Our dealers sell to householders and caretakers who clear drives and paths before work.
They need a walk-behind, two-stage snow thrower with a petrol engine, driven wheels and a turning chute.

1. Volume: 50,000 a year.
2. It clears at least 550 mm in one pass, in snow up to 450 mm deep, and the whole machine passes a 750 mm gateway.
3. It throws dry snow at least 8 m.
4. From behind the handles the operator aims the throw from straight left to straight right, and tips it through at least 35 degrees. The aim stays where it is left.
5. Top speed is 1.2 to 1.6 m/s and the slowest forward speed at most 0.5 m/s, with steps between. Reverse is at most 0.8 m/s.
6. Travel and throwing each run only while the operator holds a control, with less than 60 N. Auger and impeller stop within 5 s of letting go.
7. One person turns it at the end of a drive without dragging a tyre. On ice both wheels must still pull.
8. A stone or frozen lump that jams the auger must not damage the drive. The owner puts it right with a spanner.
9. On paving it leaves at most 6 mm of snow. For gravel it can be raised by at least 20 mm.
10. A blocked chute can be cleared without putting a hand in.
11. It lights the ground ahead.
12. Mass is at most 90 kg, so that two people can load it. The hands are 850 to 1,100 mm above the ground.
13. The engine is already contracted: 208 cc, 4.5 kW at 3,600 rpm. Its horizontal keyed shaft is 19.05 mm across and 106 mm above the base, which has four M8 holes at 162 x 76 mm. The front face has tapped M8 holes. It has an unregulated 12 V, 20 W lighting coil.
14. We are a press and moulding works. Our gear hobber feeds only along the gear's axis.

# The design

The engine gives 4.5 kW at 3,600 rpm, or 11.9 Nm. Two consumers share it, an impeller that needs tip speed and an auger that needs torque, and the wheels take a little more. I start with the snow.

**From 3,600 rpm to a slow auger**

A 637 mm housing clears the 550 mm asked and still leaves room at the gateway. The auger is 304 mm across and the impeller 303 mm. On the crankshaft itself the impeller's tips would run at 57 m/s, and so would any stone they pick up. A V-belt from a 66 mm to a 206 mm pulley brings the impeller to 1,153 rpm and its tips to 18 m/s. Without air that speed carries 34 m (v²/g). Loose snow loses most of it, so the 8 m must be tested.

The auger should outrun the machine. At 115 rpm its edge moves at 1.8 m/s, against a top travel speed near 1.5 m/s. That calls for 10:1 round a right angle, in the middle of the snow's path. A bevel pair with a 12-tooth pinion would need a 120-tooth wheel, 300 mm across at module 2.5, as large as the auger itself. A two-start worm on a 20-tooth wheel does it with a wheel of 57.5 mm.

I rate the auger at 73 Nm, which is 0.88 kW at 115 rpm. The worm then takes 73 Nm / 25 mm = 2.9 kN of thrust, on a needle thrust bearing. The wheel is phosphor bronze with throated teeth, so that each flank bears along a line; a straight-cut wheel would touch the worm at a point. Our hobber can't feed radially, so the gaps are milled one by one.

Four spirals turn freely on the 19.05 mm axle, each driven only by an M6 bolt necked to 4 mm. At 240 MPa in shear the neck carries 3.0 kN, so a bolt breaks at 3.0 kN x 19.05 mm = 57 Nm.

**Letting go must stop it**

A centrifugal clutch stays in as long as the engine runs fast, so it can't obey a released lever. I leave the auger belt slack and tighten it with an idler on a swinging arm. Full engine torque is 37 Nm at the large pulley. When the lever is released, a spring swings the arm back and its bent tab presses on the belt, which stands 2 mm proud of the pulley's rims for this purpose. A wire keeper lifts the slack belt out of the engine's pulley.

The cable's spring pulls with up to 200 N. With the lever held down it acts on 24 mm and the hand on about 140 mm, so the hand holds 34 N.

**Eight speeds and a free wheel**

A gearbox with six speeds forward and two back needs about eight gear pairs. A rubber-ringed wheel sliding across the face of a spinning disc needs none: its distance from the centre sets the speed, and past the centre it reverses. A second belt, 44 to 155 mm, turns the disc all the time. The other clutch lever pulls the disc against the wheel.

At 62.5 mm from the centre the tyres turn at 3,600 x 44/155 x 62.5/70 x 18/60 x 14/56 = 68 rpm, which is 1.45 m/s on 406 mm tyres. The slowest forward hole, at 19 mm, gives 0.45 m/s. The two reverse holes give 0.47 and 0.66 m/s. A pin on the shift lever drops into a gate with eight holes, none of them at the dead centre.

With a solid axle one tyre must scrub in every turn: 40 kg at a friction of 0.4 is about 160 N. A differential cures that but stops pulling when one wheel stands on ice. Instead, each end of the drive shaft has a planetary set whose ring is held by a sprung pawl. With both pawls in, both wheels are driven. A trigger under each grip lifts one pawl, and that wheel runs free.

The half axles are 19.05 mm C45 bar. If the wheels carry all 80 kg, 392 N acts 100 mm outside each bearing, and the same 39 Nm runs on through the axle to the 6 mm hole for the gear's pin. There it gives about 125 MPa. That is well below the steel's yield, but the axle turns under the load, so fatigue at the hole decides. It must be worked out before release, and the axle thickened if need be.

**Aiming**

A toothed ring round the chute's base would lie in spilled snow and ice up. I put a 14-tooth gear under a cover high above the chute's base, with a hexagon reaching down into a tower on the chute's back. A single-start worm on a long crank turns it; 190 degrees take 7.4 turns. A drag spring keeps the crank from wandering. Two cables, one for each direction, tip the deflector from a panel lever held by a friction washer.

**What each process asks**

Housing and frame are pressed steel. The wrap is 1.5 mm, with side plates embossed for stiffness; the drum is 2 mm and the frame 2.5 mm, bent to a channel. At this volume dies pay for themselves, and they want one thickness per piece and holes clear of bends. The travel drive's gears and the large pulley's hub are pressed from powder and sintered, so their walls are straight. Gearcase, friction disc and bearing retainers are die-cast aluminium with drafted walls and machined seats. Chute and deflector are HDPE, which stays tough in frost; the panel is ASA. Shafts are sawn from bar and machined only where something sits.

We buy the engine, wheels, belts, bearings, idlers, cables, fasteners and a sealed LED lamp. The lamp takes 9 to 32 V, AC or DC. Lightly loaded, an unregulated coil climbs well above 12 V, so it must be measured at full speed, and regulated if it passes 32 V.

**Putting it together**

The housing is welded and painted. The gearcase is closed round worm and wheel, impeller and spirals go onto their shafts, and the set enters the housing from the front. The impeller's bearing already sits at the back plate. The large pulley and the auger belt follow. The frame is built up separately with engine, disc, drive shaft and axles, then screwed to the housing by four M8 screws while the belt's loop is held clear of the deck. Wheels, handles, panel, chute and crank come next, and the belt cover last.

**Check against the brief**

- Width: met. 637 mm cleared, and 669 mm over the skid shoes' bolts, with the chute aimed ahead.
- Snow depth: met. The lip's lower edge is 512 mm above the ground.
- Throw of 8 m: to be tested.
- Aim: met, with 190 degrees round and 44 degrees of tip. That it stays put under vibration is to be tested.
- Speeds: met, 0.45 to 1.45 m/s forward and at most 0.66 m/s back.
- Holding force: met by calculation, 34 N; cable friction is to be tested.
- Stopping in 5 s: to be tested. I estimate 2.5 s.
- Turning, and pulling on ice: met. A trigger lifts its pawl about 8 mm out of a 4 mm notch; with both in, both wheels are driven.
- Jam: for one spiral while the others run light, met only if the bolts are also bought to a greatest strength; 57 Nm rests on 400 MPa, the least that class 4.6 allows. The owner changes a bolt with 10 mm spanners. Missed in heavy snow, when the other three can add 3/4 x 73 Nm = 55 Nm, which makes 112 Nm in all. Missed too if two or more jam together, because the bolts act side by side: two already hold 114 Nm and four about 230 Nm, against the worm wheel's 73 Nm. Before release, worm, worm shaft, wheel and key must be enlarged until they outlast all four bolts with a margin for shock, and survive a trial with all four spirals blocked at once. That costs mass, milling time and room in the snow's path. The model doesn't have this change yet: its worm, worm shaft, wheel and key are still the smaller ones.
- Scraping height: met. The edge stands 4.9 mm up, and the shoes' slots give about 25 mm of lift.
- Blocked chute: met, with a 520 mm clean-out tool clipped to the housing.
- Light: 4.5 W from the 20 W coil, open until its voltage is measured. The chute shades part of the beam on its side and, aimed to the operator's right, crosses in front of the lamp, which must be moved.
- Mass: met, 80 kg. Hand height: met, 963 mm.
- Engine: met for shaft and base, which are used as they come. The shaft's length and the M8 thread in its end, and the places of five M8 holes in the front face and of one in the shroud's top for the cable guide, must be confirmed by its maker.
- Volume: met only with milling capacity. At an estimated 24 minutes a worm wheel, 50,000 take 20,000 machine hours a year, and the larger wheel that a full jam calls for will take more. A radial-feed hobber would remove this.

Some other weak spots stay open. The worm wheel's contact pressure, estimated at 510 MPa in heavy snow, is at the limit of the bronze; it suits a few hundred hours, not steady running, so the larger wheel must lower it. The auger idler must be moved along its slot as the belt stretches. To change a belt, the housing has to be unscrewed from the frame. The flats that drive the sun gears are only 0.5 mm deep, because each gear must pass over a 17 mm journal; their pressure at a tyre's full grip is still to be calculated. The disc's bracket is pulled on one side and twists a little, which costs some of the cable's pull; if too little reaches the disc, the bracket must be stiffened.

design.py (build123d, millimetres) builds the pieces and their assembly, and ends with product, the parts list, where each made piece names the folder of its shop programs. Its other words: bodies: what moves as one, the first standing still; joins: how the copies of a body hold; joints: a tree, each at 0 in the pose drawn; after: joints that move first; holds_by: the pair that keeps a setting, or hand, or load; stops: copies that meet at the end of a range; couples: gears, screws, belts and cables; followers: pushed along until they touch; rolls: how it runs on the floor; springs: their two ends; cables: drawn only; order: each copy with the way it comes from, and how far; show: about six seconds of the product at work; along: threaded on before the wire is fixed; yearly: how many are made in a year; spec: the ratings, loads, sizes and flows of such a product; turn: leaves its place by turning. Part 1 of 5:

FILE: design.py
"""Two-stage snow thrower: 25 inch housing, friction drive, trigger steering, cranked chute."""
from functools import cache
from math import acos, asin, atan, atan2, cos, degrees, hypot, pi, radians, sin, sqrt, tan

from build123d import *


SHAFT, SEAT, HEX = 19.05, 17, 19.05  # 3/4 inch bar; the seat of a 6203 bearing; drive shaft across flats
SHAFT_FLAT, SEAT_FLAT, KEY, KEY_UP = 7.5, 7, 4.76, 2.4  # axis to the driving flats; 3/16 inch key, and how far it stands out
PILOT = {5: 4, 6: 4.8}  # holes for thread-forming screws
CLEAR = {5: 5.5, 6: 6.6, 8: 9}
GEAR_BORE, HEX_BEARING, END_TAP = 19.1, 26, 20  # slides on the bar; across the flats of the axles' bearings; M8 in the shafts' ends
HEX_L, HEX_FLANGE = 12, 3  # those bearings' length, and their flange
SQUARE = 8.5  # hole for the neck of an M8 carriage bolt
SIDES = (-1, 1)

# Auger housing
HALF, SKIN, FRONT, TOP, SILL = 318.5, 1.5, -149, 530, 10
AUGER_Z, TROUGH_R, BACK_R, FLOOR_ANGLE, ROOF_ANGLE = 176, 166, 370, 30, 22
STRIPE_DEPTH, FIELD_DEPTH, EMBOSS_SLOPE = 3, 2, 35
CUP_X, CUP_DEPTH, CUP_T, CUP_SCREW = HALF - 2 * FIELD_DEPTH, 24.5, 2, 40
SHOE_Y, SHOE_L, SHOE_H, SHOE_T, SHOE_RIM, SHOE_DRAFT, SHOE_SLOTS, SHOE_BOLT_Z = -10, 266, 84, 2.5, 14, 5, (-88, -58, 58, 88), 38
SHOE_BOLTS = [SHOE_Y + y for y in SHOE_SLOTS[::2]]
SHAVE_T, SHAVE_W, SHAVE_BEVEL, SHAVE_BOLTS, SHAVE_BOLT_Y = 3, 52, 30, (-280, -95, 95, 280), -18
DRUM_R, DRUM_T, BACK_Y, BACK_T = 162, 2, 291, 2.5
REAR = BACK_Y + BACK_T
TOOL_ANGLE, CLIP_X, CLIP_L, CLIP_SCREWS, TOOL_R, TOOL_RISE = 36, -12, 116, (-40, 40), 11, 21

# Auger, worm drive and impeller
SPIRALS, SPIRAL_R, FLIGHT_T, FLIGHT_TILT = (88, 226), 152, 2.5, 23.5
FLIGHT_CENTRE, FLIGHT_R = (0, -14), SPIRAL_R + 13
TUBE_D, TUBE_BORE, TUBE_FROM, TUBE_L, SHEAR_AT, SHEAR_D, LINER_FLANGE = 31.75, 25.4, -26, 84, 45, 6.2, 1.5
SPACER_L, SPACERS, AXLE_HALF, KEY_L, SHEAR_NECK = 25.4, (35, 147.6, 173), 310, 25, 4
WORM_M, WORM_PD, WORM_STARTS, WORM_TEETH, WORM_GEAR_W, WORM_LASH, WORM_CHAMFER = 2.5, 32, 2, 20, 25, 0.3, 30
WORM_FROM, WORM_TO, WORM_END, WORM_PIN = WORM = -17, 17, 33, 25
WORM_HUB, THRUST_RACE, THRUST_CAGE = 25, 2.4, 2.8  # needle thrust bearing NTA-1220: its thick race; its cage and thin race
THRUST_END = WORM_END + THRUST_RACE + THRUST_CAGE
WORM_GEAR_D, WORM_TOE = WORM_M * (WORM_TEETH + 3), 1.1  # the wheel's outside, and the fillet at its roots
THROAT_R, GAP_R = WORM_PD / 2 - WORM_M, WORM_PD / 2 + 1.25 * WORM_M  # its tips and its roots, from the worm's axis
WORM_RISE = (WORM_PD + WORM_M * WORM_TEETH) / 2
FAN_Z = AUGER_Z + WORM_RISE
BUSH_D, BUSH_L, BUSH_FLANGE, SEAL_L, CASE_WALL, CASE_FLANGE, CASE_HUB, CASE_NOSE = 25.4, 16, 3.2, 3.2, 3.5, 6, 34, 62
CASE_FRONT, CASE_BACK, CASE_CHEEK = WORM_FROM - BUSH_FLANGE - 0.3, THRUST_END + BUSH_FLANGE + 0.1, WORM_GEAR_W / 2 + BUSH_FLANGE + 0.2
CASE_BARREL, CASE_WHEEL, CASE_TOP, PLUG_Y, PLUG_D = WORM_PD / 2 + WORM_M + 2, WORM_M * (WORM_TEETH / 2 + 1) + 3, 76, 5, 6.4
CASE_SCREWS = [(-40, 66), (50, 68), (-41, 12), (48, 10), (0, -43)]
FAN_Y, FAN_T, BLADE_W, FAN_HUB_L, FAN_PINS = 270, 2.5, 92, 84, (198, 214)
SLEEVE_D, SLEEVE_BORE = 25.4, 19.4  # stock tube that slides on the shafts
BEARING_D, BEARING_W, BEARING_MID, RETAINER_BOSS, RETAINER_T, RETAINER_SCREW, RETAINER_HOLE = 40, 12, 24.4, 15, 4, 35, 50
BEARING_SEAT = BEARING_D - 0.02  # N7
FAN_SEAT_Y = REAR - RETAINER_BOSS

# Belts and auger clutch
CRANK_Z, ENGINE_Y, AUGER_BELT_Y, DRIVE_BELT_Y = 435, 372, 324, 353.5
A_BELT, Z_BELT, FLANK = (13, 8, 3.3), (10, 6, 2.5), 20  # V-belt sections A and Z: top width, height, pitch line under the top
AUGER_PD, ENGINE_PD, DRIVE_PD, DISC_PD, AUGER_HALF_W, DRIVE_HALF_W = 206, 66, 44, 155, 9, 7.5
BELT_BACK = AUGER_PD / 2 + A_BELT[2]
PULLEY_FLAT, PULLEY_RIM = BELT_BACK - A_BELT[0] / 2 / tan(radians(FLANK)), BELT_BACK - 2  # the belt stands proud of the rims, for the brake
DISH_T, PEG_R, PEG_D = 1.5, 16, 7
FAN_END, FAN_FLAT_Y = AUGER_BELT_Y + 1, 296
ARM_PIVOT, ARM_EYE, IDLER_AT, ARM_T, ARM_Y, ARM_SWING, IDLER_R, IDLER_W = (-102, 288), (-80, 160), (-72, 366), 3, REAR + 16.7, 12, 35, 22
ARM_POST, ARM_CABLE, BELT_POST = (35, 130), (-86, 202), (0, FAN_Z - BELT_BACK - 7)
IDLER_HUB, IDLER_SLOT, IDLER_SLOT_ANGLE = 15.5, (-4, 18), 20  # the idler's nut lies sunk in its wheel; the slot suits belts from 3 mm short to 20 mm long
IDLER_TAUT = tuple(Vector(ARM_PIVOT) + (Vector(IDLER_AT) - Vector(ARM_PIVOT)).rotate(Axis.Z, -ARM_SWING))[:2]
TENSIONER_BOLT, TENSIONER_AT, TENSIONER_T, TENSIONER_R, TENSIONER_W = (-80, 450), (-33, 368), 4, 28.5, 16
TENSIONER_EYE, TENSIONER_EAR, TENSIONER_POST, TENSIONER_SWING = (5, 347), 14, (112, 339), (-8, 9)
TENSIONER_Y, TENSIONER_SLEEVE = DRIVE_BELT_Y + TENSIONER_W / 2 + TENSIONER_T, TENSIONER_T + 0.4
GUARD_T, KEEPER_WIRE, KEEPER_LOOP, KEEPER_BOLTS = 1.5, 5, 7, [(-35, 468), (37, 468)]
GUARD_Y = ENGINE_Y - GUARD_T
CRANK_END = ENGINE_Y - AUGER_BELT_Y + AUGER_HALF_W - 1

# Frame and friction drive
FRAME_X, FRAME_T, FRAME_TOP, FRAME_LOW, FRAME_END, FRAME_R, DECK_Y = 138, 2.5, 329, 68, 640, 100, 370
INNER_X = FRAME_X - FRAME_T
FRAME_SCREWS, BRACKET_T = [(318, 150), (318, 275)], 4
PAN_T, PAN_TABS, PAN_SCREW_Z, BACK_LOW = 1.2, (385, 500), 84, 176
ENGINE_BOLTS = [(x, ENGINE_Y + y) for x in (-66, 96) for y in (37, 113)]
AXLE_Y, TYRE_R, TYRE_W, TRACK, LUGS, HUB_FROM, HUB_TO = 510, 203, 116, 470, 36, 205, 282
GEAR_M, PINION_TEETH, AXLE_TEETH, MESH_ANGLE, GEAR_X, GEAR_W, GEAR_HUB = 2.5, 14, 56, 30, 80, 13, 18
GEAR_BOSS, MESH = 16, GEAR_M * (PINION_TEETH + AXLE_TEETH) / 2
HEX_Y, HEX_Z = AXLE_Y - MESH * cos(radians(MESH_ANGLE)), TYRE_R - MESH * sin(radians(MESH_ANGLE))
HEX_HALF, HEX_END, PLANET_X, PLANET_W, PLANET_PIN, PLAY = 78, 134.5, 100.3, 12, 6, 0.3
PLANET_M, SUN_TEETH, PLANET_TEETH, RING_TEETH, RING_R, NOTCH_W, NOTCH_DEPTH = 1.5, 18, 12, 42, 42, 8, 4
CARRIER_SEAT, SUN_FLATS, SUN_PLAY = 18, 17.05, 0.1  # the drive shaft steps down to its bearings, so that each gear passes over the next seat
ORBIT, PLANETS = PLANET_M * (SUN_TEETH + PLANET_TEETH) / 2, (0, 120, 240)
WRAPPED, TUBE_HALF = 1, GEAR_X - GEAR_HUB - PLAY  # wall of the wrapped bushes; the axle tube reaches from gear to gear
PAWL_MID, PAWL_W, PAWL_REACH, PAWL_RISE, PAWL_TAIL, PAWL_LIFT = 111.2, 11, 40, 44, 38, 12
PAWL_STANDOFF, PAWL_SLEEVE, PIVOT_D = 18.5, PAWL_W + 0.5, 12
PAWL_AT, PAWL_POST = (HEX_Y + PAWL_REACH, HEX_Z + PAWL_RISE), (HEX_Y - 25, HEX_Z + PAWL_RISE + PAWL_TAIL)
WHEEL_R, DISC_GAP, WHEEL_SCREW_R, FORK_GROOVE, FORK_TIP, FORK_L, FORK_T, FORK_X = 70, 1.5, 25, -25, 14, 110, 4, -8
COLLAR_BORE, COLLAR_D, COLLAR_W, COLLAR_ROOT, COLLAR_RIM = 30, 47, 9, 27, 49  # round a 61906 bearing
COLLAR_MID, COLLAR_SEAT, HUB_SEAT = (COLLAR_BORE + COLLAR_D) / 2, COLLAR_D - 0.02, COLLAR_BORE + 0.01  # N7 and m5
CIRCLIP_GROOVE, CIRCLIP_SLOT, CIRCLIP_EDGE = 28.6, 1.6, 2.9  # groove for DIN 471 30 x 1.5, and the hub beyond it
CIRCLIP_T, CIRCLIP_BACK, CIRCLIP_LUG, CIRCLIP_LUG_W, CIRCLIP_GAP = 1.5, 3.5, 5, 4, 4.2
CIRCLIP_AT = FORK_GROOVE - COLLAR_W / 2 - CIRCLIP_SLOT
PLATE_FLAT, PLATE_SLOPE = WHEEL_R - 18, 25
DISC_FACE, DISC_W, DISC_COLLAR, DISC_STUD = HEX_Y - WHEEL_R - DISC_GAP, 19, 2.5, 13
DISC_SEAT = SEAT + 0.01  # m5
SWING_AT, SWING_T, SWING_X, SWING_EYE, SWING_ANGLE = (353, 290), 3, 128.7, (352, 100), 1.3
SWING_SHOULDER, SWING_SPACER = 12, 6  # the bracket floats on its pivots by more than it and the frame scatter in width
SWING_Y = DISC_FACE - DISC_W - DISC_COLLAR - SWING_T
SWING_POST, SWING_STOP = (304, 100), (SWING_Y - 6.5, 128)
FORK_Z, FORK_ARM, SHIFT_ARM, CABLE_ARM = HEX_Z + COLLAR_ROOT + FORK_TIP / 2 + 0.5 + FORK_L, 36, 40, 20
FORK_EYES, FORK_RATIO = [(-11, -FORK_ARM), (3, -FORK_ARM)], SHIFT_ARM / FORK_ARM  # for the cable and the spring
COVER_SCREW, COVER_LOW, COVER_TOP = (350, 311), 323, 490
TONGUE_TIP, TONGUE_ROOT = (25, 300), (130, 320.5)  # x, y: the rear edge of the deck's tongue, 2 mm from the belt cover
ELBOW_HOLES = [(HEX_Y, FORK_Z - FORK_ARM), (ARM_Y - 2, ARM_CABLE[1])]  # y, z: the shift and auger cables enter square to their levers
CABLE_HOLES = [(s * PAWL_MID, PAWL_POST[1]) for s in SIDES] + [(-122, 190)]

# Chute and its gear
CHUTE_X, CHUTE_Y, CHUTE_Z, SPOUT_R, FLANGE_R, CHUTE_WALL, CHUTE_HALF, CHUTE_TURN = 92, 226, 397, 66, 85, 3, 69, 95
SPINE, SPINE_R, CHUTE_DEPTH, CHUTE_END, RIBS = (-623, -94), 700, 120, 64, range(78, 340, 64)
HOOD_AT, HOOD_HALF, HOOD_BOSS, HOOD_SEAT, HOOD_SLEEVE, HOOD_COLLAR, STOP_W = (-317, 468), 72.7, 69.4, 63.5, 6, 12, 10
HOOD_STAY, HOOD_SHEATH = (57, -35), (-11.5, 55)  # on the cables' bracket: y, z of its second bolt and x, z of the sheaths' ends
HOOD_HOLES = [(-1, 12.3, 0, 0), (1, 12.3, 0, 0), (-1, 3, -CABLE_ARM, 4), (-1, 3, CABLE_ARM, 4)]  # side, diameter, y, z: the pivots and the cables' eyes
ADAPTER_T, ADAPTER_BOLTS = 4, [(2, 200), (2, 252), (84, 200), (84, 252)]  # degrees round the drum from its top, and y
ADAPTER_FINS, FIN_REACH, FIN_T = (-28, -76), 120, 3.4
CHUTE_M, CHUTE_TEETH, CHUTE_WORM_PD, CHUTE_LASH, CHUTE_WORM_HUB, CHUTE_WORM = 3, 14, 32, 1, 22, (-16, 14, 32, 25)  # the worm: from, to, hub's end, pin
ROD_D, ROD_X, ROD_Z, ROD_FROM, ROD_TO, THROW, HANDLE_L, CRANK_BEND, CRANK_ANGLE = 10, CHUTE_X - (CHUTE_WORM_PD + CHUTE_M * CHUTE_TEETH) / 2, 770, 172, 1092, 72, 62, 16, 15
DECK_Z, DECK_T, LID_TOP, PLUG_AF, PLUG_L, CHUTE_GEAR_W, EAR_HALF = 741, 6, 798, 17, 32, 8, 18
FRONT_EAR, CAP_DEPTH = CHUTE_Y + CHUTE_WORM[0] - DECK_T, 6  # the drag spring lies between the bracket's ear and the crank's push-on cap
TOWER, LID_SCREWS = DECK_Z - CHUTE_Z - 0.5, [(124, 204), (120, 296)]
POST_Y, POST_BOLTS, POST_SCREWS, POST_EAR, POST_HOLE = 325, [(62, 540), (128, 452)], [(76, 716), (96, 716)], 6, (356, 668)
GUIDE_AT, SHROUD_TOP, GUIDE_WIRE, GUIDE_BEND = (102, 590), 650, 4, 6

# Handles, levers and panel
PIPE_D, PIPE_WALL, PIPE_BEND, RAKE, HOOP_X, HOOP_TOP, SPLAY = 25.4, 2, 65, 24, 188, 738, 8
KNEE_Y, KNEE_Z, NECK, NECK_ANGLE, GRIP_FROM, GRIP_L, GRIP_R = 828, 845, 160, 47.5, 176, 142, 17
UPPER_X, LEG_X = HOOP_X + PIPE_D, FRAME_X + PIPE_D / 2
LEG_BOLTS, FOLD_BOLTS = (245, 305), (585, 642)  # heights
BAR_Y, BAR_Z = NECK * cos(radians(NECK_ANGLE)), NECK * sin(radians(NECK_ANGLE))
PANEL_SCREWS, LEVER_ALONG, LEVER_UP, LEVER_HALF, GRIP_SCREW = (32, 74), 130, 50, 19, GRIP_FROM + 18
LEVER_Y, LEVER_Z = LEVER_ALONG * cos(radians(NECK_ANGLE)), LEVER_ALONG * sin(radians(NECK_ANGLE))
LEVER_HOLES = [(8.3, 0, 0), (3, -11, 28)]  # diameter, y, z: the pivot and the cable's eye
STOP_T, STOP_EAR, STOP_EYE = 3, -21, 14  # the bracket on each handle against which the clutch cable's sheath bears
TRIGGER_CABLE_X, MOUNT_FRONT = 8, -11
MOUNT_Y, TRIGGER_AT, TRIGGER_EYE, TRIGGER_L, TRIGGER_DROP = 146, (22, -30), (-4, -9), 66, 38
TRIGGER_SWING = TRIGGER_DROP + degrees(asin((-TRIGGER_AT[1] - GRIP_R - 3) / TRIGGER_L))
PANEL_WALL, PANEL_GAP, PANEL_TOP, PANEL_LOW, PANEL_FRONT, PANEL_LEAN, BOSS_Z = 3, 2, 975, 825, 755, 12, 955
POD_X, POD_Y, POD_Z, POD_R, SLOT_HALF, STICK_Z, STICK_L, STICK_W, STICK_T, TANG_W = 106, 875, 917, 88, 43, 905, 178, 14, 4, 8
SLOT_TOP = POD_Z + sqrt((POD_R - 1) ** 2 - SLOT_HALF ** 2) - STICK_Z
STICK_SWING = degrees(atan(SLOT_HALF / SLOT_TOP) - asin(STICK_W / 2 / hypot(SLOT_HALF, SLOT_TOP)))
GEARS = [-22 + 4.2 * k for k in range(2)] + [1 + 4.2 * k for k in range(6)]  # the shift lever's angles: two speeds back, six forward
GATE_R, GATE_T, GATE_PIN, SHIFT_LIFT = 88, 2, 3, 5
SHIFT_SET, TILT_SET = GEARS[3], -12  # how far forward the two panel levers stand
FORK_SET = FORK_RATIO * SHIFT_SET
STAND_X, STAND_T, STAND_SCREWS, HANGER_Y, HANGER_SCREWS = POD_X - STICK_T / 2 - 2, 2.5, [(52, 850), (52, 900)], 948, [(-12, 932), (57, 932)]
STAND_FOOT, SHEATH_X, KNOB_PIN, FRICTION_L = STICK_Z - 45 - STAND_T, STAND_X + 11, 14, 40
LAMP_SCREWS = [(s * 18, 850) for s in SIDES]
PANEL_BOSSES = [(s * x, y) for s in SIDES for x, y in STAND_SCREWS] + HANGER_SCREWS + LAMP_SCREWS
KNOB_RIM = 1.5  # height of the knobs' parting line
LENS_W, LENS_H, LENS_Z, LAMP_D, LAMP_L, LAMP_STUD, LAMP_DIP = 108, 74, 917, 50, 40, 12, 15

X, Y, Z = Vector(1, 0, 0), Vector(0, 1, 0), Vector(0, 0, 1)
UP, DOWN = (Align.CENTER, Align.CENTER, Align.MIN), (Align.CENTER, Align.CENTER, Align.MAX)
CUT, KEEP, FLIP = Mode.SUBTRACT, Mode.INTERSECT, Rot(180, 0, 0)


def polar(r, angle, centre=(0, 0)):
    return centre[0] + r * cos(radians(angle)), centre[1] + r * sin(radians(angle))


def at(point, way=Z, x_dir=None):
    """The place whose z points along way."""
    return Plane(origin=point, z_dir=way, x_dir=x_dir).location


def route(corners, closed=False):
    """Straight lines through the corners (point, radius), joined by arcs."""
    points, ends, edges = [Vector(p) for p, _ in corners], [], []
    for k, (p, (_, r)) in enumerate(zip(points, corners)):
        if r:
            a, b = (points[k - 1] - p).normalized(), (points[(k + 1) % len(points)] - p).normalized()
            half = acos(a.dot(b)) / 2
            ends.append((p + a * r / tan(half), p + (a + b).normalized() * (r / sin(half) - r), p + b * r / tan(half)))
        else:
            ends.append((p,))
    for k, end in enumerate(ends):
        edges += [Edge.make_three_point_arc(*end)] if len(end) > 1 else []
        edges += [Edge.make_line(end[-1], ends[(k + 1) % len(ends)][0])] if closed or k + 1 < len(ends) else []
    return Wire(edges)


class Outline(BaseSketchObject):
    """A closed outline through corners (x, y) or (x, y, radius)."""

    def __init__(self, *corners, r=0, mode=Mode.ADD):
        clockwise = sum(a[0] * b[1] - a[1] * b[0] for a, b in zip(corners, corners[1:] + corners[:1])) < 0
        super().__init__(Face(route([(c[:2], c[2] if len(c) > 2 else r) for c in corners[::-1 if clockwise else 1]], closed=True)), mode=mode)


class Strip(Outline):
    """The section of bent sheet: one face runs through the corners (x, y) or (x, y, inside radius), the metal lies to its left."""

    def __init__(self, t, *corners, mode=Mode.ADD):
        points = [Vector(c[:2]) for c in corners]
        ways = [(b - a).normalized() for a, b in zip(points, points[1:])]
        near, far = [], []
        for k, (c, p, a, b) in enumerate(zip(corners, points, ways[:1] + ways, ways + ways[-1:])):
            q, r, left = p + Z.cross(a + b) * (t / (1 + a.dot(b))), c[2] if len(c) > 2 else t, a.cross(b).Z > 0
            bent = 0 < k < len(ways)
            near.append((p.X, p.Y, bent * (r + t * left)))
            far.append((q.X, q.Y, bent * (r + t * (not left))))
        super().__init__(*near, *far[::-1], mode=mode)


class Teeth(BaseSketchObject):
    """Involute teeth, 20 degrees, the first one on +x; tip and root in modules from the pitch circle, toe is the root fillet."""

    def __init__(self, m, n, lash=0.25, tip=1.0, root=1.25, toe=0.32, rotation=0, mode=Mode.ADD):
        base, low, high = m * n / 2 * cos(radians(20)), m * (n / 2 - root), m * (n / 2 + tip)
        roll = lambda r: degrees(sqrt(max((r / base) ** 2 - 1, 0)) - acos(min(base / r, 1)))
        half = lambda r: degrees((pi * m / 2 - lash) / (m * n)) + roll(m * n / 2) - roll(r)
        blend, edges = toe * m, []
        foot = max(base, low + blend)
        flank = [(r, half(r)) for r in (foot + (high - foot) * f for f in (0, 0.12, 0.3, 0.62, 1))]
        fillet_arc = [(low + blend * rise, half(foot) + degrees(blend * out / low)) for rise, out in ((1, 0), (0.3, 0.3), (0, 1))]
        for a in (360 * k / n for k in range(n)):
            for s in SIDES:
                edges += [Edge.make_three_point_arc(*(polar(r, a + s * b) for r, b in arc)) for arc in (fillet_arc, flank[:3], flank[2:])]
                edges += [Edge.make_line(*(polar(r, a + s * b) for r, b in (fillet_arc[0], flank[0])))] if base > low + blend else []
            edges += [Edge.make_three_point_arc(*(polar(high, a + s * half(high)) for s in (-1, 0, 1))),
                      Edge.make_three_point_arc(*(polar(low, a + b) for b in (fillet_arc[2][1], 180 / n, 360 / n - fillet_arc[2][1])))]
        face = Face(Wire(edges))
        super().__init__(face if face.normal_at().Z > 0 else -face, rotation, mode=mode)


def holes(d, places, depth=None):
    """Round holes along the z of each place: right through, or depth to both sides of it."""
    with Locations(*places):
        Cylinder(d / 2, 2 * (depth or 1000), mode=CUT)


def cored(d, places, depth, draft=1):
    """Holes of diameter d that widen along the z of each place, to come off their pins."""
    with Locations(*places):
        Cone(d / 2, d / 2 + depth * tan(radians(draft)), depth, align=UP, mode=CUT)


def circles(d, *points):
    with Locations(*points):
        Circle(d / 2, mode=CUT)

def flatted(d, flat):
    """A round section with one driving flat, on +x."""
    with BuildSketch() as section:
        Circle(d / 2)
        split(bisect_by=Plane.YZ.offset(flat), keep=Keep.BOTTOM)
    return section.sketch


def turned(*corners):
    """A body of revolution about z, from its (radius, z) corners."""
    with BuildPart() as part:
        with BuildSketch(Plane.XZ):
            Outline(*corners)
        revolve(axis=Axis.Z)
    return part.part


def ring(d, bore, length):
    return turned((bore / 2, 0), (d / 2, 0), (d / 2, length), (bore / 2, length))

def rounded(faces, r, wall=0):
    """The body behind the faces (point, outward normal) with all edges rounded by r; with wall, the room inside it."""
    core = Solid.make_box(3000, 3000, 3000, Plane((-1500, -1500, -1500)))
    for point, normal in faces:
        core = core.split(Plane(point, z_dir=normal).offset(-r), Keep.BOTTOM)
    return core.offset_3d(None, r - wall)


def both(faces):
    """The faces and their mirror images in x."""
    return faces + [((-x, y, z), (-u, v, w)) for (x, y, z), (u, v, w) in faces if u]


def embossed(pads, t):
    """Sheet on z = 0 to t with raised pads (outline, level it stands on, height)."""
    forms = []
    for lift in (t, 0):
        with BuildPart() as form:
            with Locations((0, 0, lift)):
                Box(1200, 1200, 10 + lift, align=DOWN)
            for outline, level, height in pads:
                with BuildSketch(Plane.XY.offset(level + lift)):
                    add(outline)
                    offset(amount=(lift + t) * tan(radians(EMBOSS_SLOPE / 2)))
                extrude(amount=height, taper=90 - EMBOSS_SLOPE)
                root, _, crown = form.edges(Select.LAST).group_by(Axis.Z)[-3:]
                fillet(crown, 1.5 * t + lift)
                fillet(root, 2.5 * t - lift)
        forms.append(form.part)
    return forms[0].cut(forms[1])


def piped(corners, d, wall=0, r=PIPE_BEND):
    """Tube or rod, bent at the corners."""
    path = route([(p, r * (0 < k < len(corners) - 1)) for k, p in enumerate(corners)])
    with BuildPart() as part:
        with BuildSketch(Plane(corners[0], z_dir=Vector(corners[1]) - Vector(corners[0]))):
            Circle(d / 2)
            if wall:
                Circle(d / 2 - wall, mode=CUT)
        sweep(path=path)
    return part.part


def wormed(m, pd, starts, left, span, hub, bore, pin):
    """A worm along z with a pinned hub, its thread chamfered at both ends; a groove lies on +x at z = 0."""
    start, stop, end, pin_z = span
    lead, root, tip = pi * m * starts, pd / 2 - 1.25 * m, pd / 2 + m
    wide, ease = lambda r: pi * m / 4 + (r - pd / 2) * tan(radians(20)), (tip - hub / 2) * tan(radians(WORM_CHAMFER))
    with BuildPart() as groove:
        with BuildSketch(Plane.XZ):
            Outline((root, -wide(root)), (tip + 0.3, -wide(tip + 0.3)), (tip + 0.3, wide(tip + 0.3)), (root, wide(root)))
        sweep(path=Edge.make_helix(lead, lead, pd / 2, lefthand=left), is_frenet=True)
    with BuildPart() as part:
        add(turned((bore / 2, start), (hub / 2, start), (tip, start + ease), (tip, stop - ease), (hub / 2, stop), (hub / 2, end), (bore / 2, end)).rotate(Axis.Z, 50))
        for k in range(int(start // (pi * m)) - starts, int(stop // (pi * m)) + 2):
            add(Pos(0, 0, k * pi * m) * groove.part, mode=CUT)
        holes(pin, [at((0, 0, pin_z), Y)])
    return part.part


def leg(x, z):
    """The point at height z on the raked line of the handles."""
    return Vector(x, KNEE_Y - (KNEE_Z - z) * tan(radians(RAKE)), z)


# Places that several pieces share
FLOOR = Pos(0, 0, AUGER_Z) * Rot(FLOOR_ANGLE, 0, 0) * Pos(0, 0, -TROUGH_R)
CLIP = Pos(CLIP_X, TROUGH_R - BACK_R, AUGER_Z + 4) * Rot(TOOL_ANGLE - 90, 0, 0) * Pos(0, 0, BACK_R + SKIN)
WORM_AXIS = at((0, WORM_RISE, 0), X, Y)
CHUTE = Pos(CHUTE_X, CHUTE_Y, CHUTE_Z)
HOOD = CHUTE * Pos(0, *HOOD_AT)
FLANGE_TOP = [Plane((0, 0, 3.7), z_dir=(s * 0.013, -0.013, 1)) for s in SIDES]  # drafted toward the halves and the slide of the chute's mould
LID_CHIN = [Plane((0, ROD_FROM - 4, ROD_Z), z_dir=(0, 1, 0.03)), Plane((0, 184, DECK_Z), z_dir=(0, 1, 1))]  # the open nose, cut back to clear the chute
HAND = {s: Pos(s * UPPER_X, KNEE_Y, KNEE_Z) * Rot(0, 0, -s * SPLAY) for s in SIDES}
LENS = at((0, PANEL_FRONT + (LENS_Z - PANEL_LOW) * tan(radians(PANEL_LEAN)), LENS_Z), (0, *polar(1, 180 - PANEL_LEAN)), X) * Pos(0, 0, -1)
LAMP = at(LENS.position, (0, *polar(1, 180 + LAMP_DIP)), X) * Pos(0, 0, -20)
DRUM_BOLTS = [Pos(0, y, FAN_Z) * Rot(0, a, 0) * Pos(0, 0, DRUM_R) for a, y in ADAPTER_BOLTS]
PANEL_SEATS = {s: [Rot(NECK_ANGLE, 0, 0) * Pos(0, d, 0) * Rot(0, s * 87, 0) * Pos(0, 0, PIPE_D / 2) for d in PANEL_SCREWS] for s in SIDES}


# ---------------------------------------------------------------- Auger housing

def trough(grow=0):
    """Corners (y, z, radius) of the wrap's inner face, or of a line grow outside it, from the floor to the roof."""
    r, big, lean = TROUGH_R + grow, BACK_R + grow, radians(90 - ROOF_ANGLE)
    start, knee = (FLOOR * Pos(0, -40, -grow)).position, AUGER_Z + 4 + big * tan(lean / 2)
    return [(start.Y, start.Z, 0), (r, AUGER_Z - r * tan(radians(45 - FLOOR_ANGLE / 2)), r), (r, knee, big), (r - (TOP + grow - knee) * tan(lean), TOP + grow, 20 + grow)]


@cache
def make_wrap():
    corners = trough() + [(FRONT + 4, TOP, 4), (FRONT + 4, TOP - 18, 0)]
    skin = Shell.extrude(route([((-HALF, y, z), r) for y, z, r in corners]), X * 2 * HALF)
    skin = skin.cut(Solid.make_cylinder(DRUM_R - 3, 300, Plane((0, 0, FAN_Z), z_dir=Y)))
    with BuildPart() as part:
        add(Solid.thicken(skin, -SKIN))
        Box(3, 400, FAN_Z, align=UP, mode=CUT)  # parts the floor for the rolls and drains it; the shave plate bridges it
        with Locations(*[FLOOR * Pos(x, SHAVE_BOLT_Y, 0) for x in SHAVE_BOLTS]):
            Box(SQUARE, SQUARE, 10, mode=CUT)
        holes(CLEAR[5], [CLIP * Pos(x, 0, 0) for x in CLIP_SCREWS], 5)
    return part.part


def side_sheet():
    """x is the machine's y, y its z; the embosses rise into the housing."""
    stripes = [Outline((-135, 408, 13), (-135, 500, 20), (-78, 520, 18), (-42, 492, 18)), Outline((-135, 305, 16), (-135, 388, 30), (-22, 492, 22), (22, 450, 22)),
               Outline((-135, 208, 16), (-135, 286, 30), (37, 442, 22), (73, 396, 22))]
    field = Outline((-135, 94, 10), (-135, 185, 25), (86, 385, 24), (155, 230, 200), (155, 150, 80), (128, 94, 20))
    pad = Outline((-145, 112, 34), (85, 322, 36), (135, 190, 120), (112, 112, 45))
    return embossed([(s, 0, STRIPE_DEPTH) for s in stripes] + [(field, 0, FIELD_DEPTH), (pad, FIELD_DEPTH, FIELD_DEPTH)], SKIN)


def side_outline():
    with BuildSketch() as sketch:
        Outline((FRONT, SILL, 28), (56, SILL, 10), *trough(5)[1:], (FRONT, TOP + 5, 6))
        circles(CLEAR[8], *[(s * CUP_SCREW, AUGER_Z) for s in SIDES])
        with Locations(*[(y, SHOE_BOLT_Z) for y in SHOE_BOLTS], (-98, 478), (-54, 416)):  # the upper two take drift cutters
            Rectangle(SQUARE, SQUARE, mode=CUT)
    return sketch.sketch


@cache
def make_left_side():
    with BuildPart() as part:
        extrude(side_outline(), 20, both=True)
        add(side_sheet(), mode=KEEP)
    return part.part


def make_right_side():
    return make_left_side().mirror(Plane.YZ)


@cache
def make_drum():
    """Rolled, with its seam at the bottom; the front edge follows the wrap."""
    with BuildPart() as scrap:
        with BuildSketch(Plane.YZ):
            Outline(*trough(SKIN), (-200, TOP))
        extrude(amount=200, both=True)
        with Locations((CHUTE_X, CHUTE_Y - 2, FAN_Z)):
            Cylinder(SPOUT_R - 8, 200, align=UP)
    band = Face.extrude(Edge.make_circle(DRUM_R, Plane((0, 50, FAN_Z), x_dir=-Z, z_dir=Y), 0, 359.9), Y * (BACK_Y - 50))
    with BuildPart() as part:
        add(Solid.thicken(band.cut(scrap.part).face(), -DRUM_T))
        with Locations(*DRUM_BOLTS):
            Box(SQUARE, SQUARE, 10, mode=CUT)
    return part.part


def make_back_plate():
    """Closes the drum and, with its corners, the front of the frame."""
    with BuildPart() as part:
        with BuildSketch() as sketch:
            Circle(DRUM_R + DRUM_T)
            with Locations((0, FRAME_LOW - FAN_Z)):
                Rectangle(2 * FRAME_X, COVER_LOW - FRAME_LOW, align=(Align.CENTER, Align.MIN))
            fillet(sketch.vertices().filter_by(lambda v: abs(v.Y) > 1), 4)
            circles(RETAINER_HOLE, (0, 0))
            circles(CLEAR[6], (0, RETAINER_SCREW), (0, -RETAINER_SCREW))
            circles(6.2, *[(x, z - FAN_Z) for x, z in (ARM_POST, BELT_POST)])
            circles(8.2, (ARM_PIVOT[0], ARM_PIVOT[1] - FAN_Z))
        extrude(amount=BACK_T)
    return part.part


def make_housing_bracket():
    (y, low), (_, high) = FRAME_SCREWS
    with BuildPart() as part:
        with BuildSketch():
            Strip(BRACKET_T, (-24, 0), (0, 0), (0, y - REAR + 14))
        extrude(amount=(high - low) / 2 + 14, both=True)
        holes(CLEAR[8], [at((0, y - REAR, s * (high - low) / 2), X) for s in SIDES])
        with BuildSketch(Plane.XZ):
            RectangleRounded(26, 44, 3)  # room for the auger cable's elbow
        extrude(amount=-50, mode=CUT)
    return part.part


def make_shave_plate():
    with BuildPart() as part:
        with BuildSketch(Plane.YZ):
            Outline((0, 0), (0, SHAVE_T), (-SHAVE_W, SHAVE_T), ((SHAVE_T / tan(radians(SHAVE_BEVEL))) - SHAVE_W, 0))
        extrude(amount=HALF - 2, both=True)
        with Locations(*[(x, SHAVE_BOLT_Y) for x in SHAVE_BOLTS]):
            Box(SQUARE, SQUARE, 10, mode=CUT)
    return part.part


def shoe_form(rim):
    flare = 2 * (rim - SHOE_RIM) * tan(radians(SHOE_DRAFT))
    with BuildPart() as part:
        for wall, mode in ((0, Mode.ADD), (SHOE_T, CUT)):
            with BuildPart(mode=mode) as dish:
                with BuildSketch(Plane.XY.offset(rim)):
                    SlotOverall(SHOE_L + flare - 2 * wall, SHOE_H + flare - 2 * wall)
                extrude(amount=wall - rim, taper=SHOE_DRAFT)
                fillet(dish.edges().group_by(Axis.Z)[0], 3 * SHOE_T - wall)
    return part.part


def shoe_slots():
    with BuildSketch() as sketch:
        with Locations(*[(y, 0) for y in SHOE_SLOTS]):
            SlotOverall(52, CLEAR[8], rotation=90)
    return sketch.sketch


@cache
def make_shoe():
    with BuildPart() as part:
        add(shoe_form(SHOE_RIM))
        extrude(shoe_slots(), SHOE_T, mode=CUT)
    return part.part


def cup_form(rim):
    with BuildPart() as part:
        with BuildSketch(Plane.XZ):
            Strip(CUP_T, (0, CUP_DEPTH - CUP_T), (22, CUP_DEPTH - CUP_T, 4), (28, 0, 4), (rim, 0))
        revolve(axis=Axis.Z)
    return part.part


def cup_holes():
    with BuildSketch() as sketch:
        RegularPolygon(HEX_BEARING / 2 + 0.1, 6, major_radius=False)
        with GridLocations(2 * CUP_SCREW, 0, 2, 1):
            Circle(CLEAR[8] / 2)
    return sketch.sketch


@cache
def make_bearing_cup():
    with BuildPart() as part:
        add(cup_form(CUP_SCREW + 11))
        extrude(cup_holes(), CUP_DEPTH, mode=CUT)
    return part.part


def tool_body(wall=0):
    """The clean-out tool along x: a round grip and shank, and a flat scoop."""
    steps = [(-252, 12), (-249, 15), (-244, 15), (-241, 13), (-236, 15), (-232, 13), (-190, 15), (-152, 13), (-148, 15), (-143, 13), (-134, 13), (-128, 19), (-123, 19), (-116, TOOL_R),
             (-66, TOOL_R), (-64, 14), (-61, 14), (-59, TOOL_R), (59, TOOL_R), (61, 14), (64, 14), (66, TOOL_R), (160, TOOL_R)]
    inside = [(-248.7, 9.5), (-190, 11.5), (-132, 10.5), (-126.5, 16), (-124.5, 16), (-117, TOOL_R - 3), (162, TOOL_R - 3)]
    steps = [(x, r + 3 - wall) for x, r in inside] if wall else steps
    with BuildPart() as part:
        with BuildSketch(Plane.XZ.rotated((180, 0, 0))):
            Outline((steps[0][0], 0), *steps, (steps[-1][0], 0))
        revolve(axis=Axis.X)
        add(rounded([((146, 0, 0), (-1, 0, 0.3)), ((268, 0, 0), (1, 0, 0.2)), ((150, 0, 14), (0.1, 0, 1)), ((150, 24, 0), (0.04, 1, 0.2)), ((150, -24, 0), (0.04, -1, 0.2)), ((0, 0, -20), (0, 0, -1))], 4, wall))
    return part.part


@cache
def make_clean_out_tool():
    with BuildPart() as part:
        add(tool_body())
        add(tool_body(3), mode=CUT)
        split(bisect_by=Plane.XY.offset(-2))  # open toward the housing
    return part.part


def clip_section():
    with BuildSketch() as section:
        with Locations((0, TOOL_RISE)):
            Circle(TOOL_R + 2.2)
        Outline((-8, 0), (8, 0), (12.5, TOOL_RISE - 2), (-12.5, TOOL_RISE - 2))
        with Locations((0, TOOL_RISE)):
            Circle(TOOL_R + 0.05, mode=CUT)
        Outline((-6, 3), (6, 3), (8, TOOL_RISE - 2), (-8, TOOL_RISE - 2), mode=CUT)
        with Locations((0, TOOL_RISE - 4)):
            Rectangle(2 * TOOL_R - 1, 3.9)  # the ledges on which the tool lies
            Rectangle(16, 4, mode=CUT)
        Outline((-10.4, TOOL_RISE + 2), (10.4, TOOL_RISE + 2), (10.4, TOOL_RISE + 4.5), (14, TOOL_RISE + 11), (14, 40), (-14, 40), (-14, TOOL_RISE + 11), (-10.4, TOOL_RISE + 4.5), mode=CUT)
    return section.sketch


def make_tool_clip():
    with BuildPart() as part:
        with BuildSketch(Plane.YZ):
            add(clip_section())
        extrude(amount=CLIP_L / 2, both=True)
        holes(CLEAR[5], [Pos(x, 0, 0) for x in CLIP_SCREWS])
    return part.part


# ---------------------------------------------------------------- Auger, worm drive and impeller

def flight_sheet():
    band = SlotArc(CenterArc(FLIGHT_CENTRE, FLIGHT_R - 25, 17, 146), 20)
    return embossed([(band, 0, 4), (Pos(32, 55) * SlotOverall(118, 22, rotation=-10), 0, 4)], FLIGHT_T)


def flight_outline():
    tilt = radians(FLIGHT_TILT)
    with BuildSketch() as sketch:
        with Locations(FLIGHT_CENTRE):
            Circle(FLIGHT_R)
            with PolarLocations(FLIGHT_R, 7, 24, 154):
                RectangleRounded(10, 14, 2, mode=CUT)
        Outline((-200, -200), (200, -200), (200, 4), (108, 4, 4), (98, 22, 10), (42, 22, 15), (22, 4, 4), (-22, 4, 3), (-34, 40, 30), (-72, 66, 20), (-98, 40, 30), (-108, 4, 4), (-200, 4), mode=CUT)
        Ellipse(TUBE_D / 2 / cos(tilt) + FLIGHT_T / 2 * tan(tilt), TUBE_D / 2, mode=CUT)
        with Locations(polar(FLIGHT_R - 52, 122, FLIGHT_CENTRE)):
            SlotOverall(26, 13, rotation=32, mode=CUT)
    return sketch.sketch


@cache
def make_left_flight():
    """Half of a spiral: a ribbed crescent that stands at a slant on the tube."""
    sheet = flight_sheet()
    with BuildPart() as part:
        extrude(flight_outline(), 20, both=True)
        add(sheet, mode=KEEP)
    return part.part


def make_right_flight():
    return make_left_flight().mirror(Plane.YZ)


def make_auger_tube():
    with BuildPart() as part:
        add(ring(TUBE_D, TUBE_BORE, TUBE_L))
        holes(SHEAR_D, [at((0, 0, SHEAR_AT - TUBE_FROM), X)])
    return part.part


def make_auger_axle():
    """Along x. The right spirals stand a quarter turn from the left ones."""
    with BuildPart() as part:
        Cylinder(SHAFT / 2, 2 * AXLE_HALF, rotation=(0, 90, 0))
        holes(SHEAR_D, [at((s * (x + SHEAR_AT), 0, 0), Z if s > 0 else Y) for s in SIDES for x in SPIRALS])
        with BuildSketch(Plane.XZ.offset(KEY - SHAFT / 2 - KEY_UP)):
            SlotOverall(KEY_L, KEY)  # seat for a 3/16 inch parallel key
        extrude(amount=-5, mode=CUT)
    return part.part


def worm_flank(s, z, rise):
    """The point on side s of the tooth gap on +x, at z along the wheel and rise above the root: the furthest that the worm's thread sweeps there."""
    root, slope = WORM_RISE - sqrt(GAP_R ** 2 - z ** 2), radians(20)
    wide = lambda reach: pi * WORM_M / 4 + WORM_LASH / 2 - (reach - WORM_PD / 2) * tan(slope)
    r, swept = root + rise, []
    for a in (acos(root / r) * k / 20 for k in range(-20, 21)):
        under = WORM_RISE - r * cos(a)
        over = min(hypot(under, z) - GAP_R + WORM_TOE, WORM_TOE)
        half = wide(hypot(under, z)) if over < WORM_TOE * sin(slope) else wide(GAP_R - WORM_TOE) - WORM_TOE / cos(slope) + sqrt(WORM_TOE ** 2 - over ** 2)
        along = s * half - WORM_STARTS * WORM_M / 2 * atan2(z, under)
        swept.append(a + (along - r * sin(a)) / (WORM_M * WORM_TEETH / 2))
    return Vector(*polar(r, degrees(max(swept) if s > 0 else min(swept))), z)


@cache
def make_worm_gear():
    """Throated: each flank wraps round the worm and bears along a line."""
    sections = []
    for z in ((WORM_GEAR_W / 2 + 0.5) * k / 4 for k in range(-4, 5)):
        a, b = ([worm_flank(s, z, 2.75 * WORM_M * (k / 10) ** 2) for k in range(11)] for s in SIDES)
        sections.append(Wire([Edge.make_spline(a, parameters=range(11)), Edge.make_line(a[-1], b[-1]), Edge.make_spline(b[::-1], parameters=range(11)), Edge.make_line(b[0], a[0])]))
    gap = Solid.make_loft(sections)
    with BuildPart() as part:
        Cylinder(WORM_GEAR_D / 2, WORM_GEAR_W)
        Torus(WORM_RISE, THROAT_R, mode=CUT)
        with PolarLocations(0, WORM_TEETH, 180 / WORM_TEETH):
            add(gap, mode=CUT)
        Hole(GEAR_BORE / 2)
        Box(SHAFT / 2 + KEY_UP + 0.2, KEY, WORM_GEAR_W, align=(Align.MIN, Align.CENTER, Align.CENTER), mode=CUT)
    return part.part


@cache
def make_worm():
    return wormed(WORM_M, WORM_PD, WORM_STARTS, True, WORM, WORM_HUB, GEAR_BORE, 6)


def make_worm_shaft():
    """z is the machine's y."""
    with BuildPart() as part:
        add(turned((0, WORM_FROM - BUSH_L), (SHAFT / 2, WORM_FROM - BUSH_L), (SHAFT / 2, FAN_SEAT_Y), (SEAT / 2, FAN_SEAT_Y), (SEAT / 2, FAN_END - 0.5), (SEAT / 2 - 0.5, FAN_END), (0, FAN_END)))
        with Locations((SEAT_FLAT, 0, FAN_FLAT_Y)):
            Box(5, 20, 40, align=(Align.MIN, Align.CENTER, Align.MIN), mode=CUT)
        holes(6, [at((0, 0, y), Y) for y in (WORM_PIN, *FAN_PINS)])
        holes(8, [Pos(0, 0, FAN_END)], END_TAP)
        holes(6.8, [Pos(0, 0, FAN_END)], END_TAP + 5)
    return part.part


def gearcase_room():
    """The rooms of worm and wheel, with the seats of the worm's bushes."""
    seat = BUSH_D / 2
    worm = turned((0, -40), (seat, -39.5), (seat, CASE_FRONT), (CASE_BARREL, CASE_FRONT + 0.1), (CASE_BARREL, CASE_BACK - 0.1), (seat, CASE_BACK), (seat, 70), (0, 70))
    return WORM_AXIS * worm + turned((0, -1), (CASE_WHEEL + 0.6, -1), (CASE_WHEEL, CASE_CHEEK, 1.5), (0, CASE_CHEEK))

def gearcase(screw_d):
    """One half, on its joint face, which takes a bead of sealant: x is the machine's y, y its z."""
    w = CASE_WALL
    neck, barrel = BUSH_D / 2 + w, CASE_BARREL + w
    with BuildPart() as part:
        with BuildSketch():
            Outline((-50, CASE_TOP, 10), (CASE_NOSE, CASE_TOP, 10), (CASE_NOSE, 5, 12), (14, -52, 22), (-22, -52, 25), (-50, -15, 25))
        extrude(amount=CASE_FLANGE, taper=2)
        add(WORM_AXIS * turned((0, -44), (neck - 1, -43, 3), (neck, CASE_FRONT - w - 1), (barrel, CASE_FRONT - w, 3), (barrel, CASE_BACK + w, 3), (neck, CASE_BACK + w + 1), (neck, CASE_NOSE + 1), (0, CASE_NOSE + 2)))
        add(turned((0, 0), (CASE_WHEEL + w + 0.6, 0), (CASE_WHEEL + w, CASE_CHEEK + w, 4), (neck + 1, CASE_CHEEK + w, 1.5), (neck, CASE_HUB), (0, CASE_HUB)))
        split(bisect_by=Plane.XY)
        add(gearcase_room(), mode=CUT)
        Hole(BUSH_D / 2)
        cored(screw_d, CASE_SCREWS, CASE_FLANGE + 1)
        holes(PLUG_D, [at((PLUG_Y, CASE_TOP, 0), Y)], 18)
    return part.part


@cache
def make_right_gearcase():
    return gearcase(CLEAR[6])


@cache
def make_left_gearcase():
    return gearcase(PILOT[6]).mirror(Plane.YZ)


def make_impeller_plate():
    return ring(2 * SPIRAL_R - 4, SLEEVE_D + 0.2, FAN_T)


def make_impeller_hub():
    with BuildPart() as part:
        add(ring(SLEEVE_D, SLEEVE_BORE, FAN_HUB_L))
        holes(6, [at((0, 0, y - FAN_Y - 6 + FAN_HUB_L), Y) for y in FAN_PINS])
    return part.part


def make_impeller_blade():
    """Stands on the plate; its tip is cupped the way it runs."""
    with BuildPart() as part:
        with BuildSketch():
            Strip(FAN_T, (SLEEVE_D / 2, -FAN_T / 2), (118, -FAN_T / 2, 20), (SPIRAL_R - 1, 13))
        extrude(amount=BLADE_W)
        with BuildSketch(Plane.XZ):
            Outline((0, 42), (35, 42, 20), (80, BLADE_W + 1), (0, BLADE_W + 1))
        extrude(amount=5, both=True, mode=CUT)
    return part.part


@cache
def make_retainer():  # holds a 6203 bearing
    with BuildPart() as part:
        with BuildSketch():
            Outline((RETAINER_SCREW + 26, 0, 10), (0, 36, 27), (-RETAINER_SCREW - 26, 0, 10), (0, -36, 27))
        extrude(amount=RETAINER_T, taper=3)
        Cone(23.8, 24.5, RETAINER_BOSS, align=DOWN)
        add(turned((0, -RETAINER_BOSS), (BEARING_SEAT / 2, -RETAINER_BOSS), (BEARING_SEAT / 2, BEARING_W - RETAINER_BOSS), (15, BEARING_W - RETAINER_BOSS), (15.2, 1), (19, 1, 1), (19.5, RETAINER_T), (0, RETAINER_T)), mode=CUT)
        cored(CLEAR[6], [(s * RETAINER_SCREW, 0) for s in SIDES], RETAINER_T, 2)
    return part.part


# ---------------------------------------------------------------- Belt drives

def groove_half(belt, pd, r):
    """Half the width of the belt's groove at radius r."""
    return belt[0] / 2 + (r - pd / 2 - belt[2]) * tan(radians(FLANK))


def dish(flat_r, rim_r, slope):
    with BuildPart() as part:
        with BuildSketch(Plane.XZ):
            Strip(DISH_T, (0, 0), (flat_r, 0, 4), polar(rim_r, slope, (flat_r, 0)))
            split(bisect_by=Plane.YZ.offset(rim_r), keep=Keep.BOTTOM)
        revolve(axis=Axis.Z)
    return part.part


def make_pulley_half():
    with BuildPart() as part:
        add(dish(PULLEY_FLAT, PULLEY_RIM, FLANK))
        Hole(SEAT / 2 + 0.15)
        with PolarLocations(PEG_R, 3):
            Hole(PEG_D / 2 + 0.1)
    return part.part


def make_pulley_hub():
    """Driven by the shaft's flat; three pegs drive the pulley."""
    with BuildPart() as part:
        Cylinder(23, 6, align=DOWN)
        Cylinder(12.2, AUGER_BELT_Y - DISH_T - FAN_SEAT_Y - BEARING_W, align=DOWN)
        with PolarLocations(PEG_R, 3):
            Cylinder(PEG_D / 2, 2 * DISH_T - 0.3, align=UP)
        extrude(flatted(SEAT + 0.06, SEAT_FLAT + 0.05), FAN_FLAT_Y + 0.5 - AUGER_BELT_Y + DISH_T, mode=CUT)
        with Locations((0, 0, FAN_FLAT_Y + 0.5 - AUGER_BELT_Y + DISH_T)):
            Cylinder(SEAT / 2 + 0.03, 20, align=DOWN, mode=CUT)
    return part.part


def engine_pulley(belt, pd, width):
    """One flank of a groove, with a key of its own for the crankshaft."""
    root, rim = pd / 2 + belt[2] - belt[1] - 2, pd / 2 + belt[2] + 0.5
    with BuildPart() as part:
        add(turned((9.56, 0), (root, 0), (root, groove_half(belt, pd, root)), (rim, groove_half(belt, pd, rim)), (rim, width), (9.56, width)))
        with Locations((SHAFT / 2, 0, 0)):
            Box(4.4, KEY - 0.1, width, align=UP)
    return part.part


def make_engine_pulley_half():
    return engine_pulley(A_BELT, ENGINE_PD, AUGER_HALF_W)


def make_drive_pulley_half():
    return engine_pulley(Z_BELT, DRIVE_PD, DRIVE_HALF_W)


def make_pulley_spacer():
    return ring(SLEEVE_D, SLEEVE_BORE, DRIVE_BELT_Y - DRIVE_HALF_W - AUGER_BELT_Y - AUGER_HALF_W)


def make_idler_arm():
    """x and z are the machine's. Its bent tab brakes the belt when the lever is let go; the idler is set along its slot as the belt stretches."""
    brake = -BELT_BACK
    (x0, z0), (x1, z1) = (polar(d, IDLER_SLOT_ANGLE, IDLER_AT) for d in IDLER_SLOT)
    with BuildPart() as part:
        with BuildSketch(Plane.XZ):
            Outline((x0 - 10, z0 + 10, 12), (x1 + 8, z1 + 17, 12), (x1 + 17, z1 - 7, 12), (-80, ARM_PIVOT[1], 60), (-68, ARM_EYE[1] - 10, 9), (-90, ARM_EYE[1] - 10, 9), (-98, FAN_Z - 20, 3), (-98, FAN_Z + 22, 3), (-119, ARM_PIVOT[1], 60))
            circles(10.2, ARM_PIVOT)
            SlotCenterPoint(((x0 + x1) / 2, (z0 + z1) / 2), (x1, z1), 10.2, mode=CUT)
            circles(5, ARM_EYE, ARM_CABLE)  # for the spring and the cable
        extrude(amount=-ARM_T)
        with BuildSketch(Plane.XY.offset(FAN_Z)):
            Strip(ARM_T, (brake - ARM_T, 22), (brake - ARM_T, 0), (-90, 0))
        extrude(amount=15, both=True)
    return part.part


def make_tensioner_arm():
    """Swings on a sleeve; a spring, hooked into an ear beyond the wheel's rim, keeps the drive belt tight."""
    with BuildPart() as part:
        with BuildSketch() as sketch:
            SlotCenterPoint(Vector(TENSIONER_BOLT) / 2 + Vector(TENSIONER_AT) / 2, TENSIONER_AT, 26)
            SlotCenterPoint(Vector(TENSIONER_AT) / 2 + Vector(TENSIONER_EYE) / 2, TENSIONER_EYE, TENSIONER_EAR)
            fillet(sketch.vertices().sort_by_distance((*TENSIONER_EYE, 0))[2:4], 3)
            circles(PIVOT_D + 0.15, TENSIONER_BOLT)
            circles(10, TENSIONER_AT)  # tapped
            circles(5, TENSIONER_EYE)
        extrude(amount=TENSIONER_T)
    return part.part


def make_cover_plate():
    """Lies on the engine's face, stands on the deck, and closes the back of the belt cover."""
    swing = [Vector(TENSIONER_BOLT) + (Vector(TENSIONER_AT) - Vector(TENSIONER_BOLT)).rotate(Axis.Z, a) for a in (TENSIONER_SWING[0], 0, TENSIONER_SWING[1])]
    with BuildPart() as part:
        with BuildSketch():
            Outline((-FRAME_X - 2, FRAME_TOP, 2), (FRAME_X + 2, FRAME_TOP, 2), (FRAME_X + 2, 346, 14), (50, COVER_TOP, 14), (-58, COVER_TOP, 14), (-FRAME_X - 2, 439, 14))
            circles(30, (0, CRANK_Z), TENSIONER_BOLT)
            SlotArc(Edge.make_three_point_arc(*swing), 24, mode=CUT)  # room for the tensioner's nut
            circles(CLEAR[8], *KEEPER_BOLTS)
            circles(6.2, TENSIONER_POST)
        extrude(amount=GUARD_T)
    return part.part


def keeper_path():
    """Two fingers beside the auger belt, and a loop round each bolt."""
    y, tip = GUARD_Y - KEEPER_WIRE / 2, AUGER_BELT_Y - AUGER_HALF_W
    half = lambda s, x, z: [(x + s * KEEPER_LOOP, tip, CRANK_Z), (x + s * KEEPER_LOOP, y, CRANK_Z), (x + s * KEEPER_LOOP, y, z + KEEPER_LOOP), (x - s * KEEPER_LOOP, y, z + KEEPER_LOOP), (x - s * KEEPER_LOOP, y, z - 14)]
    return half(-1, *KEEPER_BOLTS[0]) + half(1, *KEEPER_BOLTS[1])[::-1]


def make_belt_keeper():
    """Makes the slack belt stand up out of the engine's pulley."""
    return piped(keeper_path(), KEEPER_WIRE, r=KEEPER_LOOP - 0.5)


def belt_cover_body(wall=0):
    side = FRAME_X + 2.5
    return rounded([((0, 296, COVER_LOW), (0, -1, 0.025)), ((20, 301, COVER_LOW), (0.19, -0.98, 0.025)), ((side, 0, COVER_LOW), (1, 0, 0.02)), ((-side, 0, COVER_LOW), (-1, 0, 0.02)),
                    ((50, 0, COVER_TOP), (0.85, 0, 0.53)), ((-50, 0, COVER_TOP + 5), (-0.53, 0, 0.85)), ((0, 0, COVER_TOP), Z), ((0, 420, 0), Y), ((0, 0, 200), -Z)], 14, wall)


@cache
def make_belt_cover():
    with BuildPart() as part:
        add(belt_cover_body())
        add(belt_cover_body(2.5), mode=CUT)
        split(bisect_by=Plane.XY.offset(COVER_LOW))
        split(bisect_by=Plane.XZ.offset(-DECK_Y))
        with BuildSketch(*[Plane.YZ.offset(s * (FRAME_X + 1.25)) for s in SIDES]):
            Outline((COVER_SCREW[0] - 13, COVER_LOW + 2), (COVER_SCREW[0] - 10, COVER_SCREW[1] - 9, 5), (COVER_SCREW[0] + 10, COVER_SCREW[1] - 9, 5), (COVER_SCREW[0] + 13, COVER_LOW + 2))
            circles(CLEAR[6], COVER_SCREW)
        extrude(amount=1.25, both=True)
        with BuildSketch(Plane.XY.offset(COVER_LOW)):
            Rectangle(2 * FRAME_X, 900)
        extrude(amount=-25, taper=-0.7, mode=CUT)
    return part.part
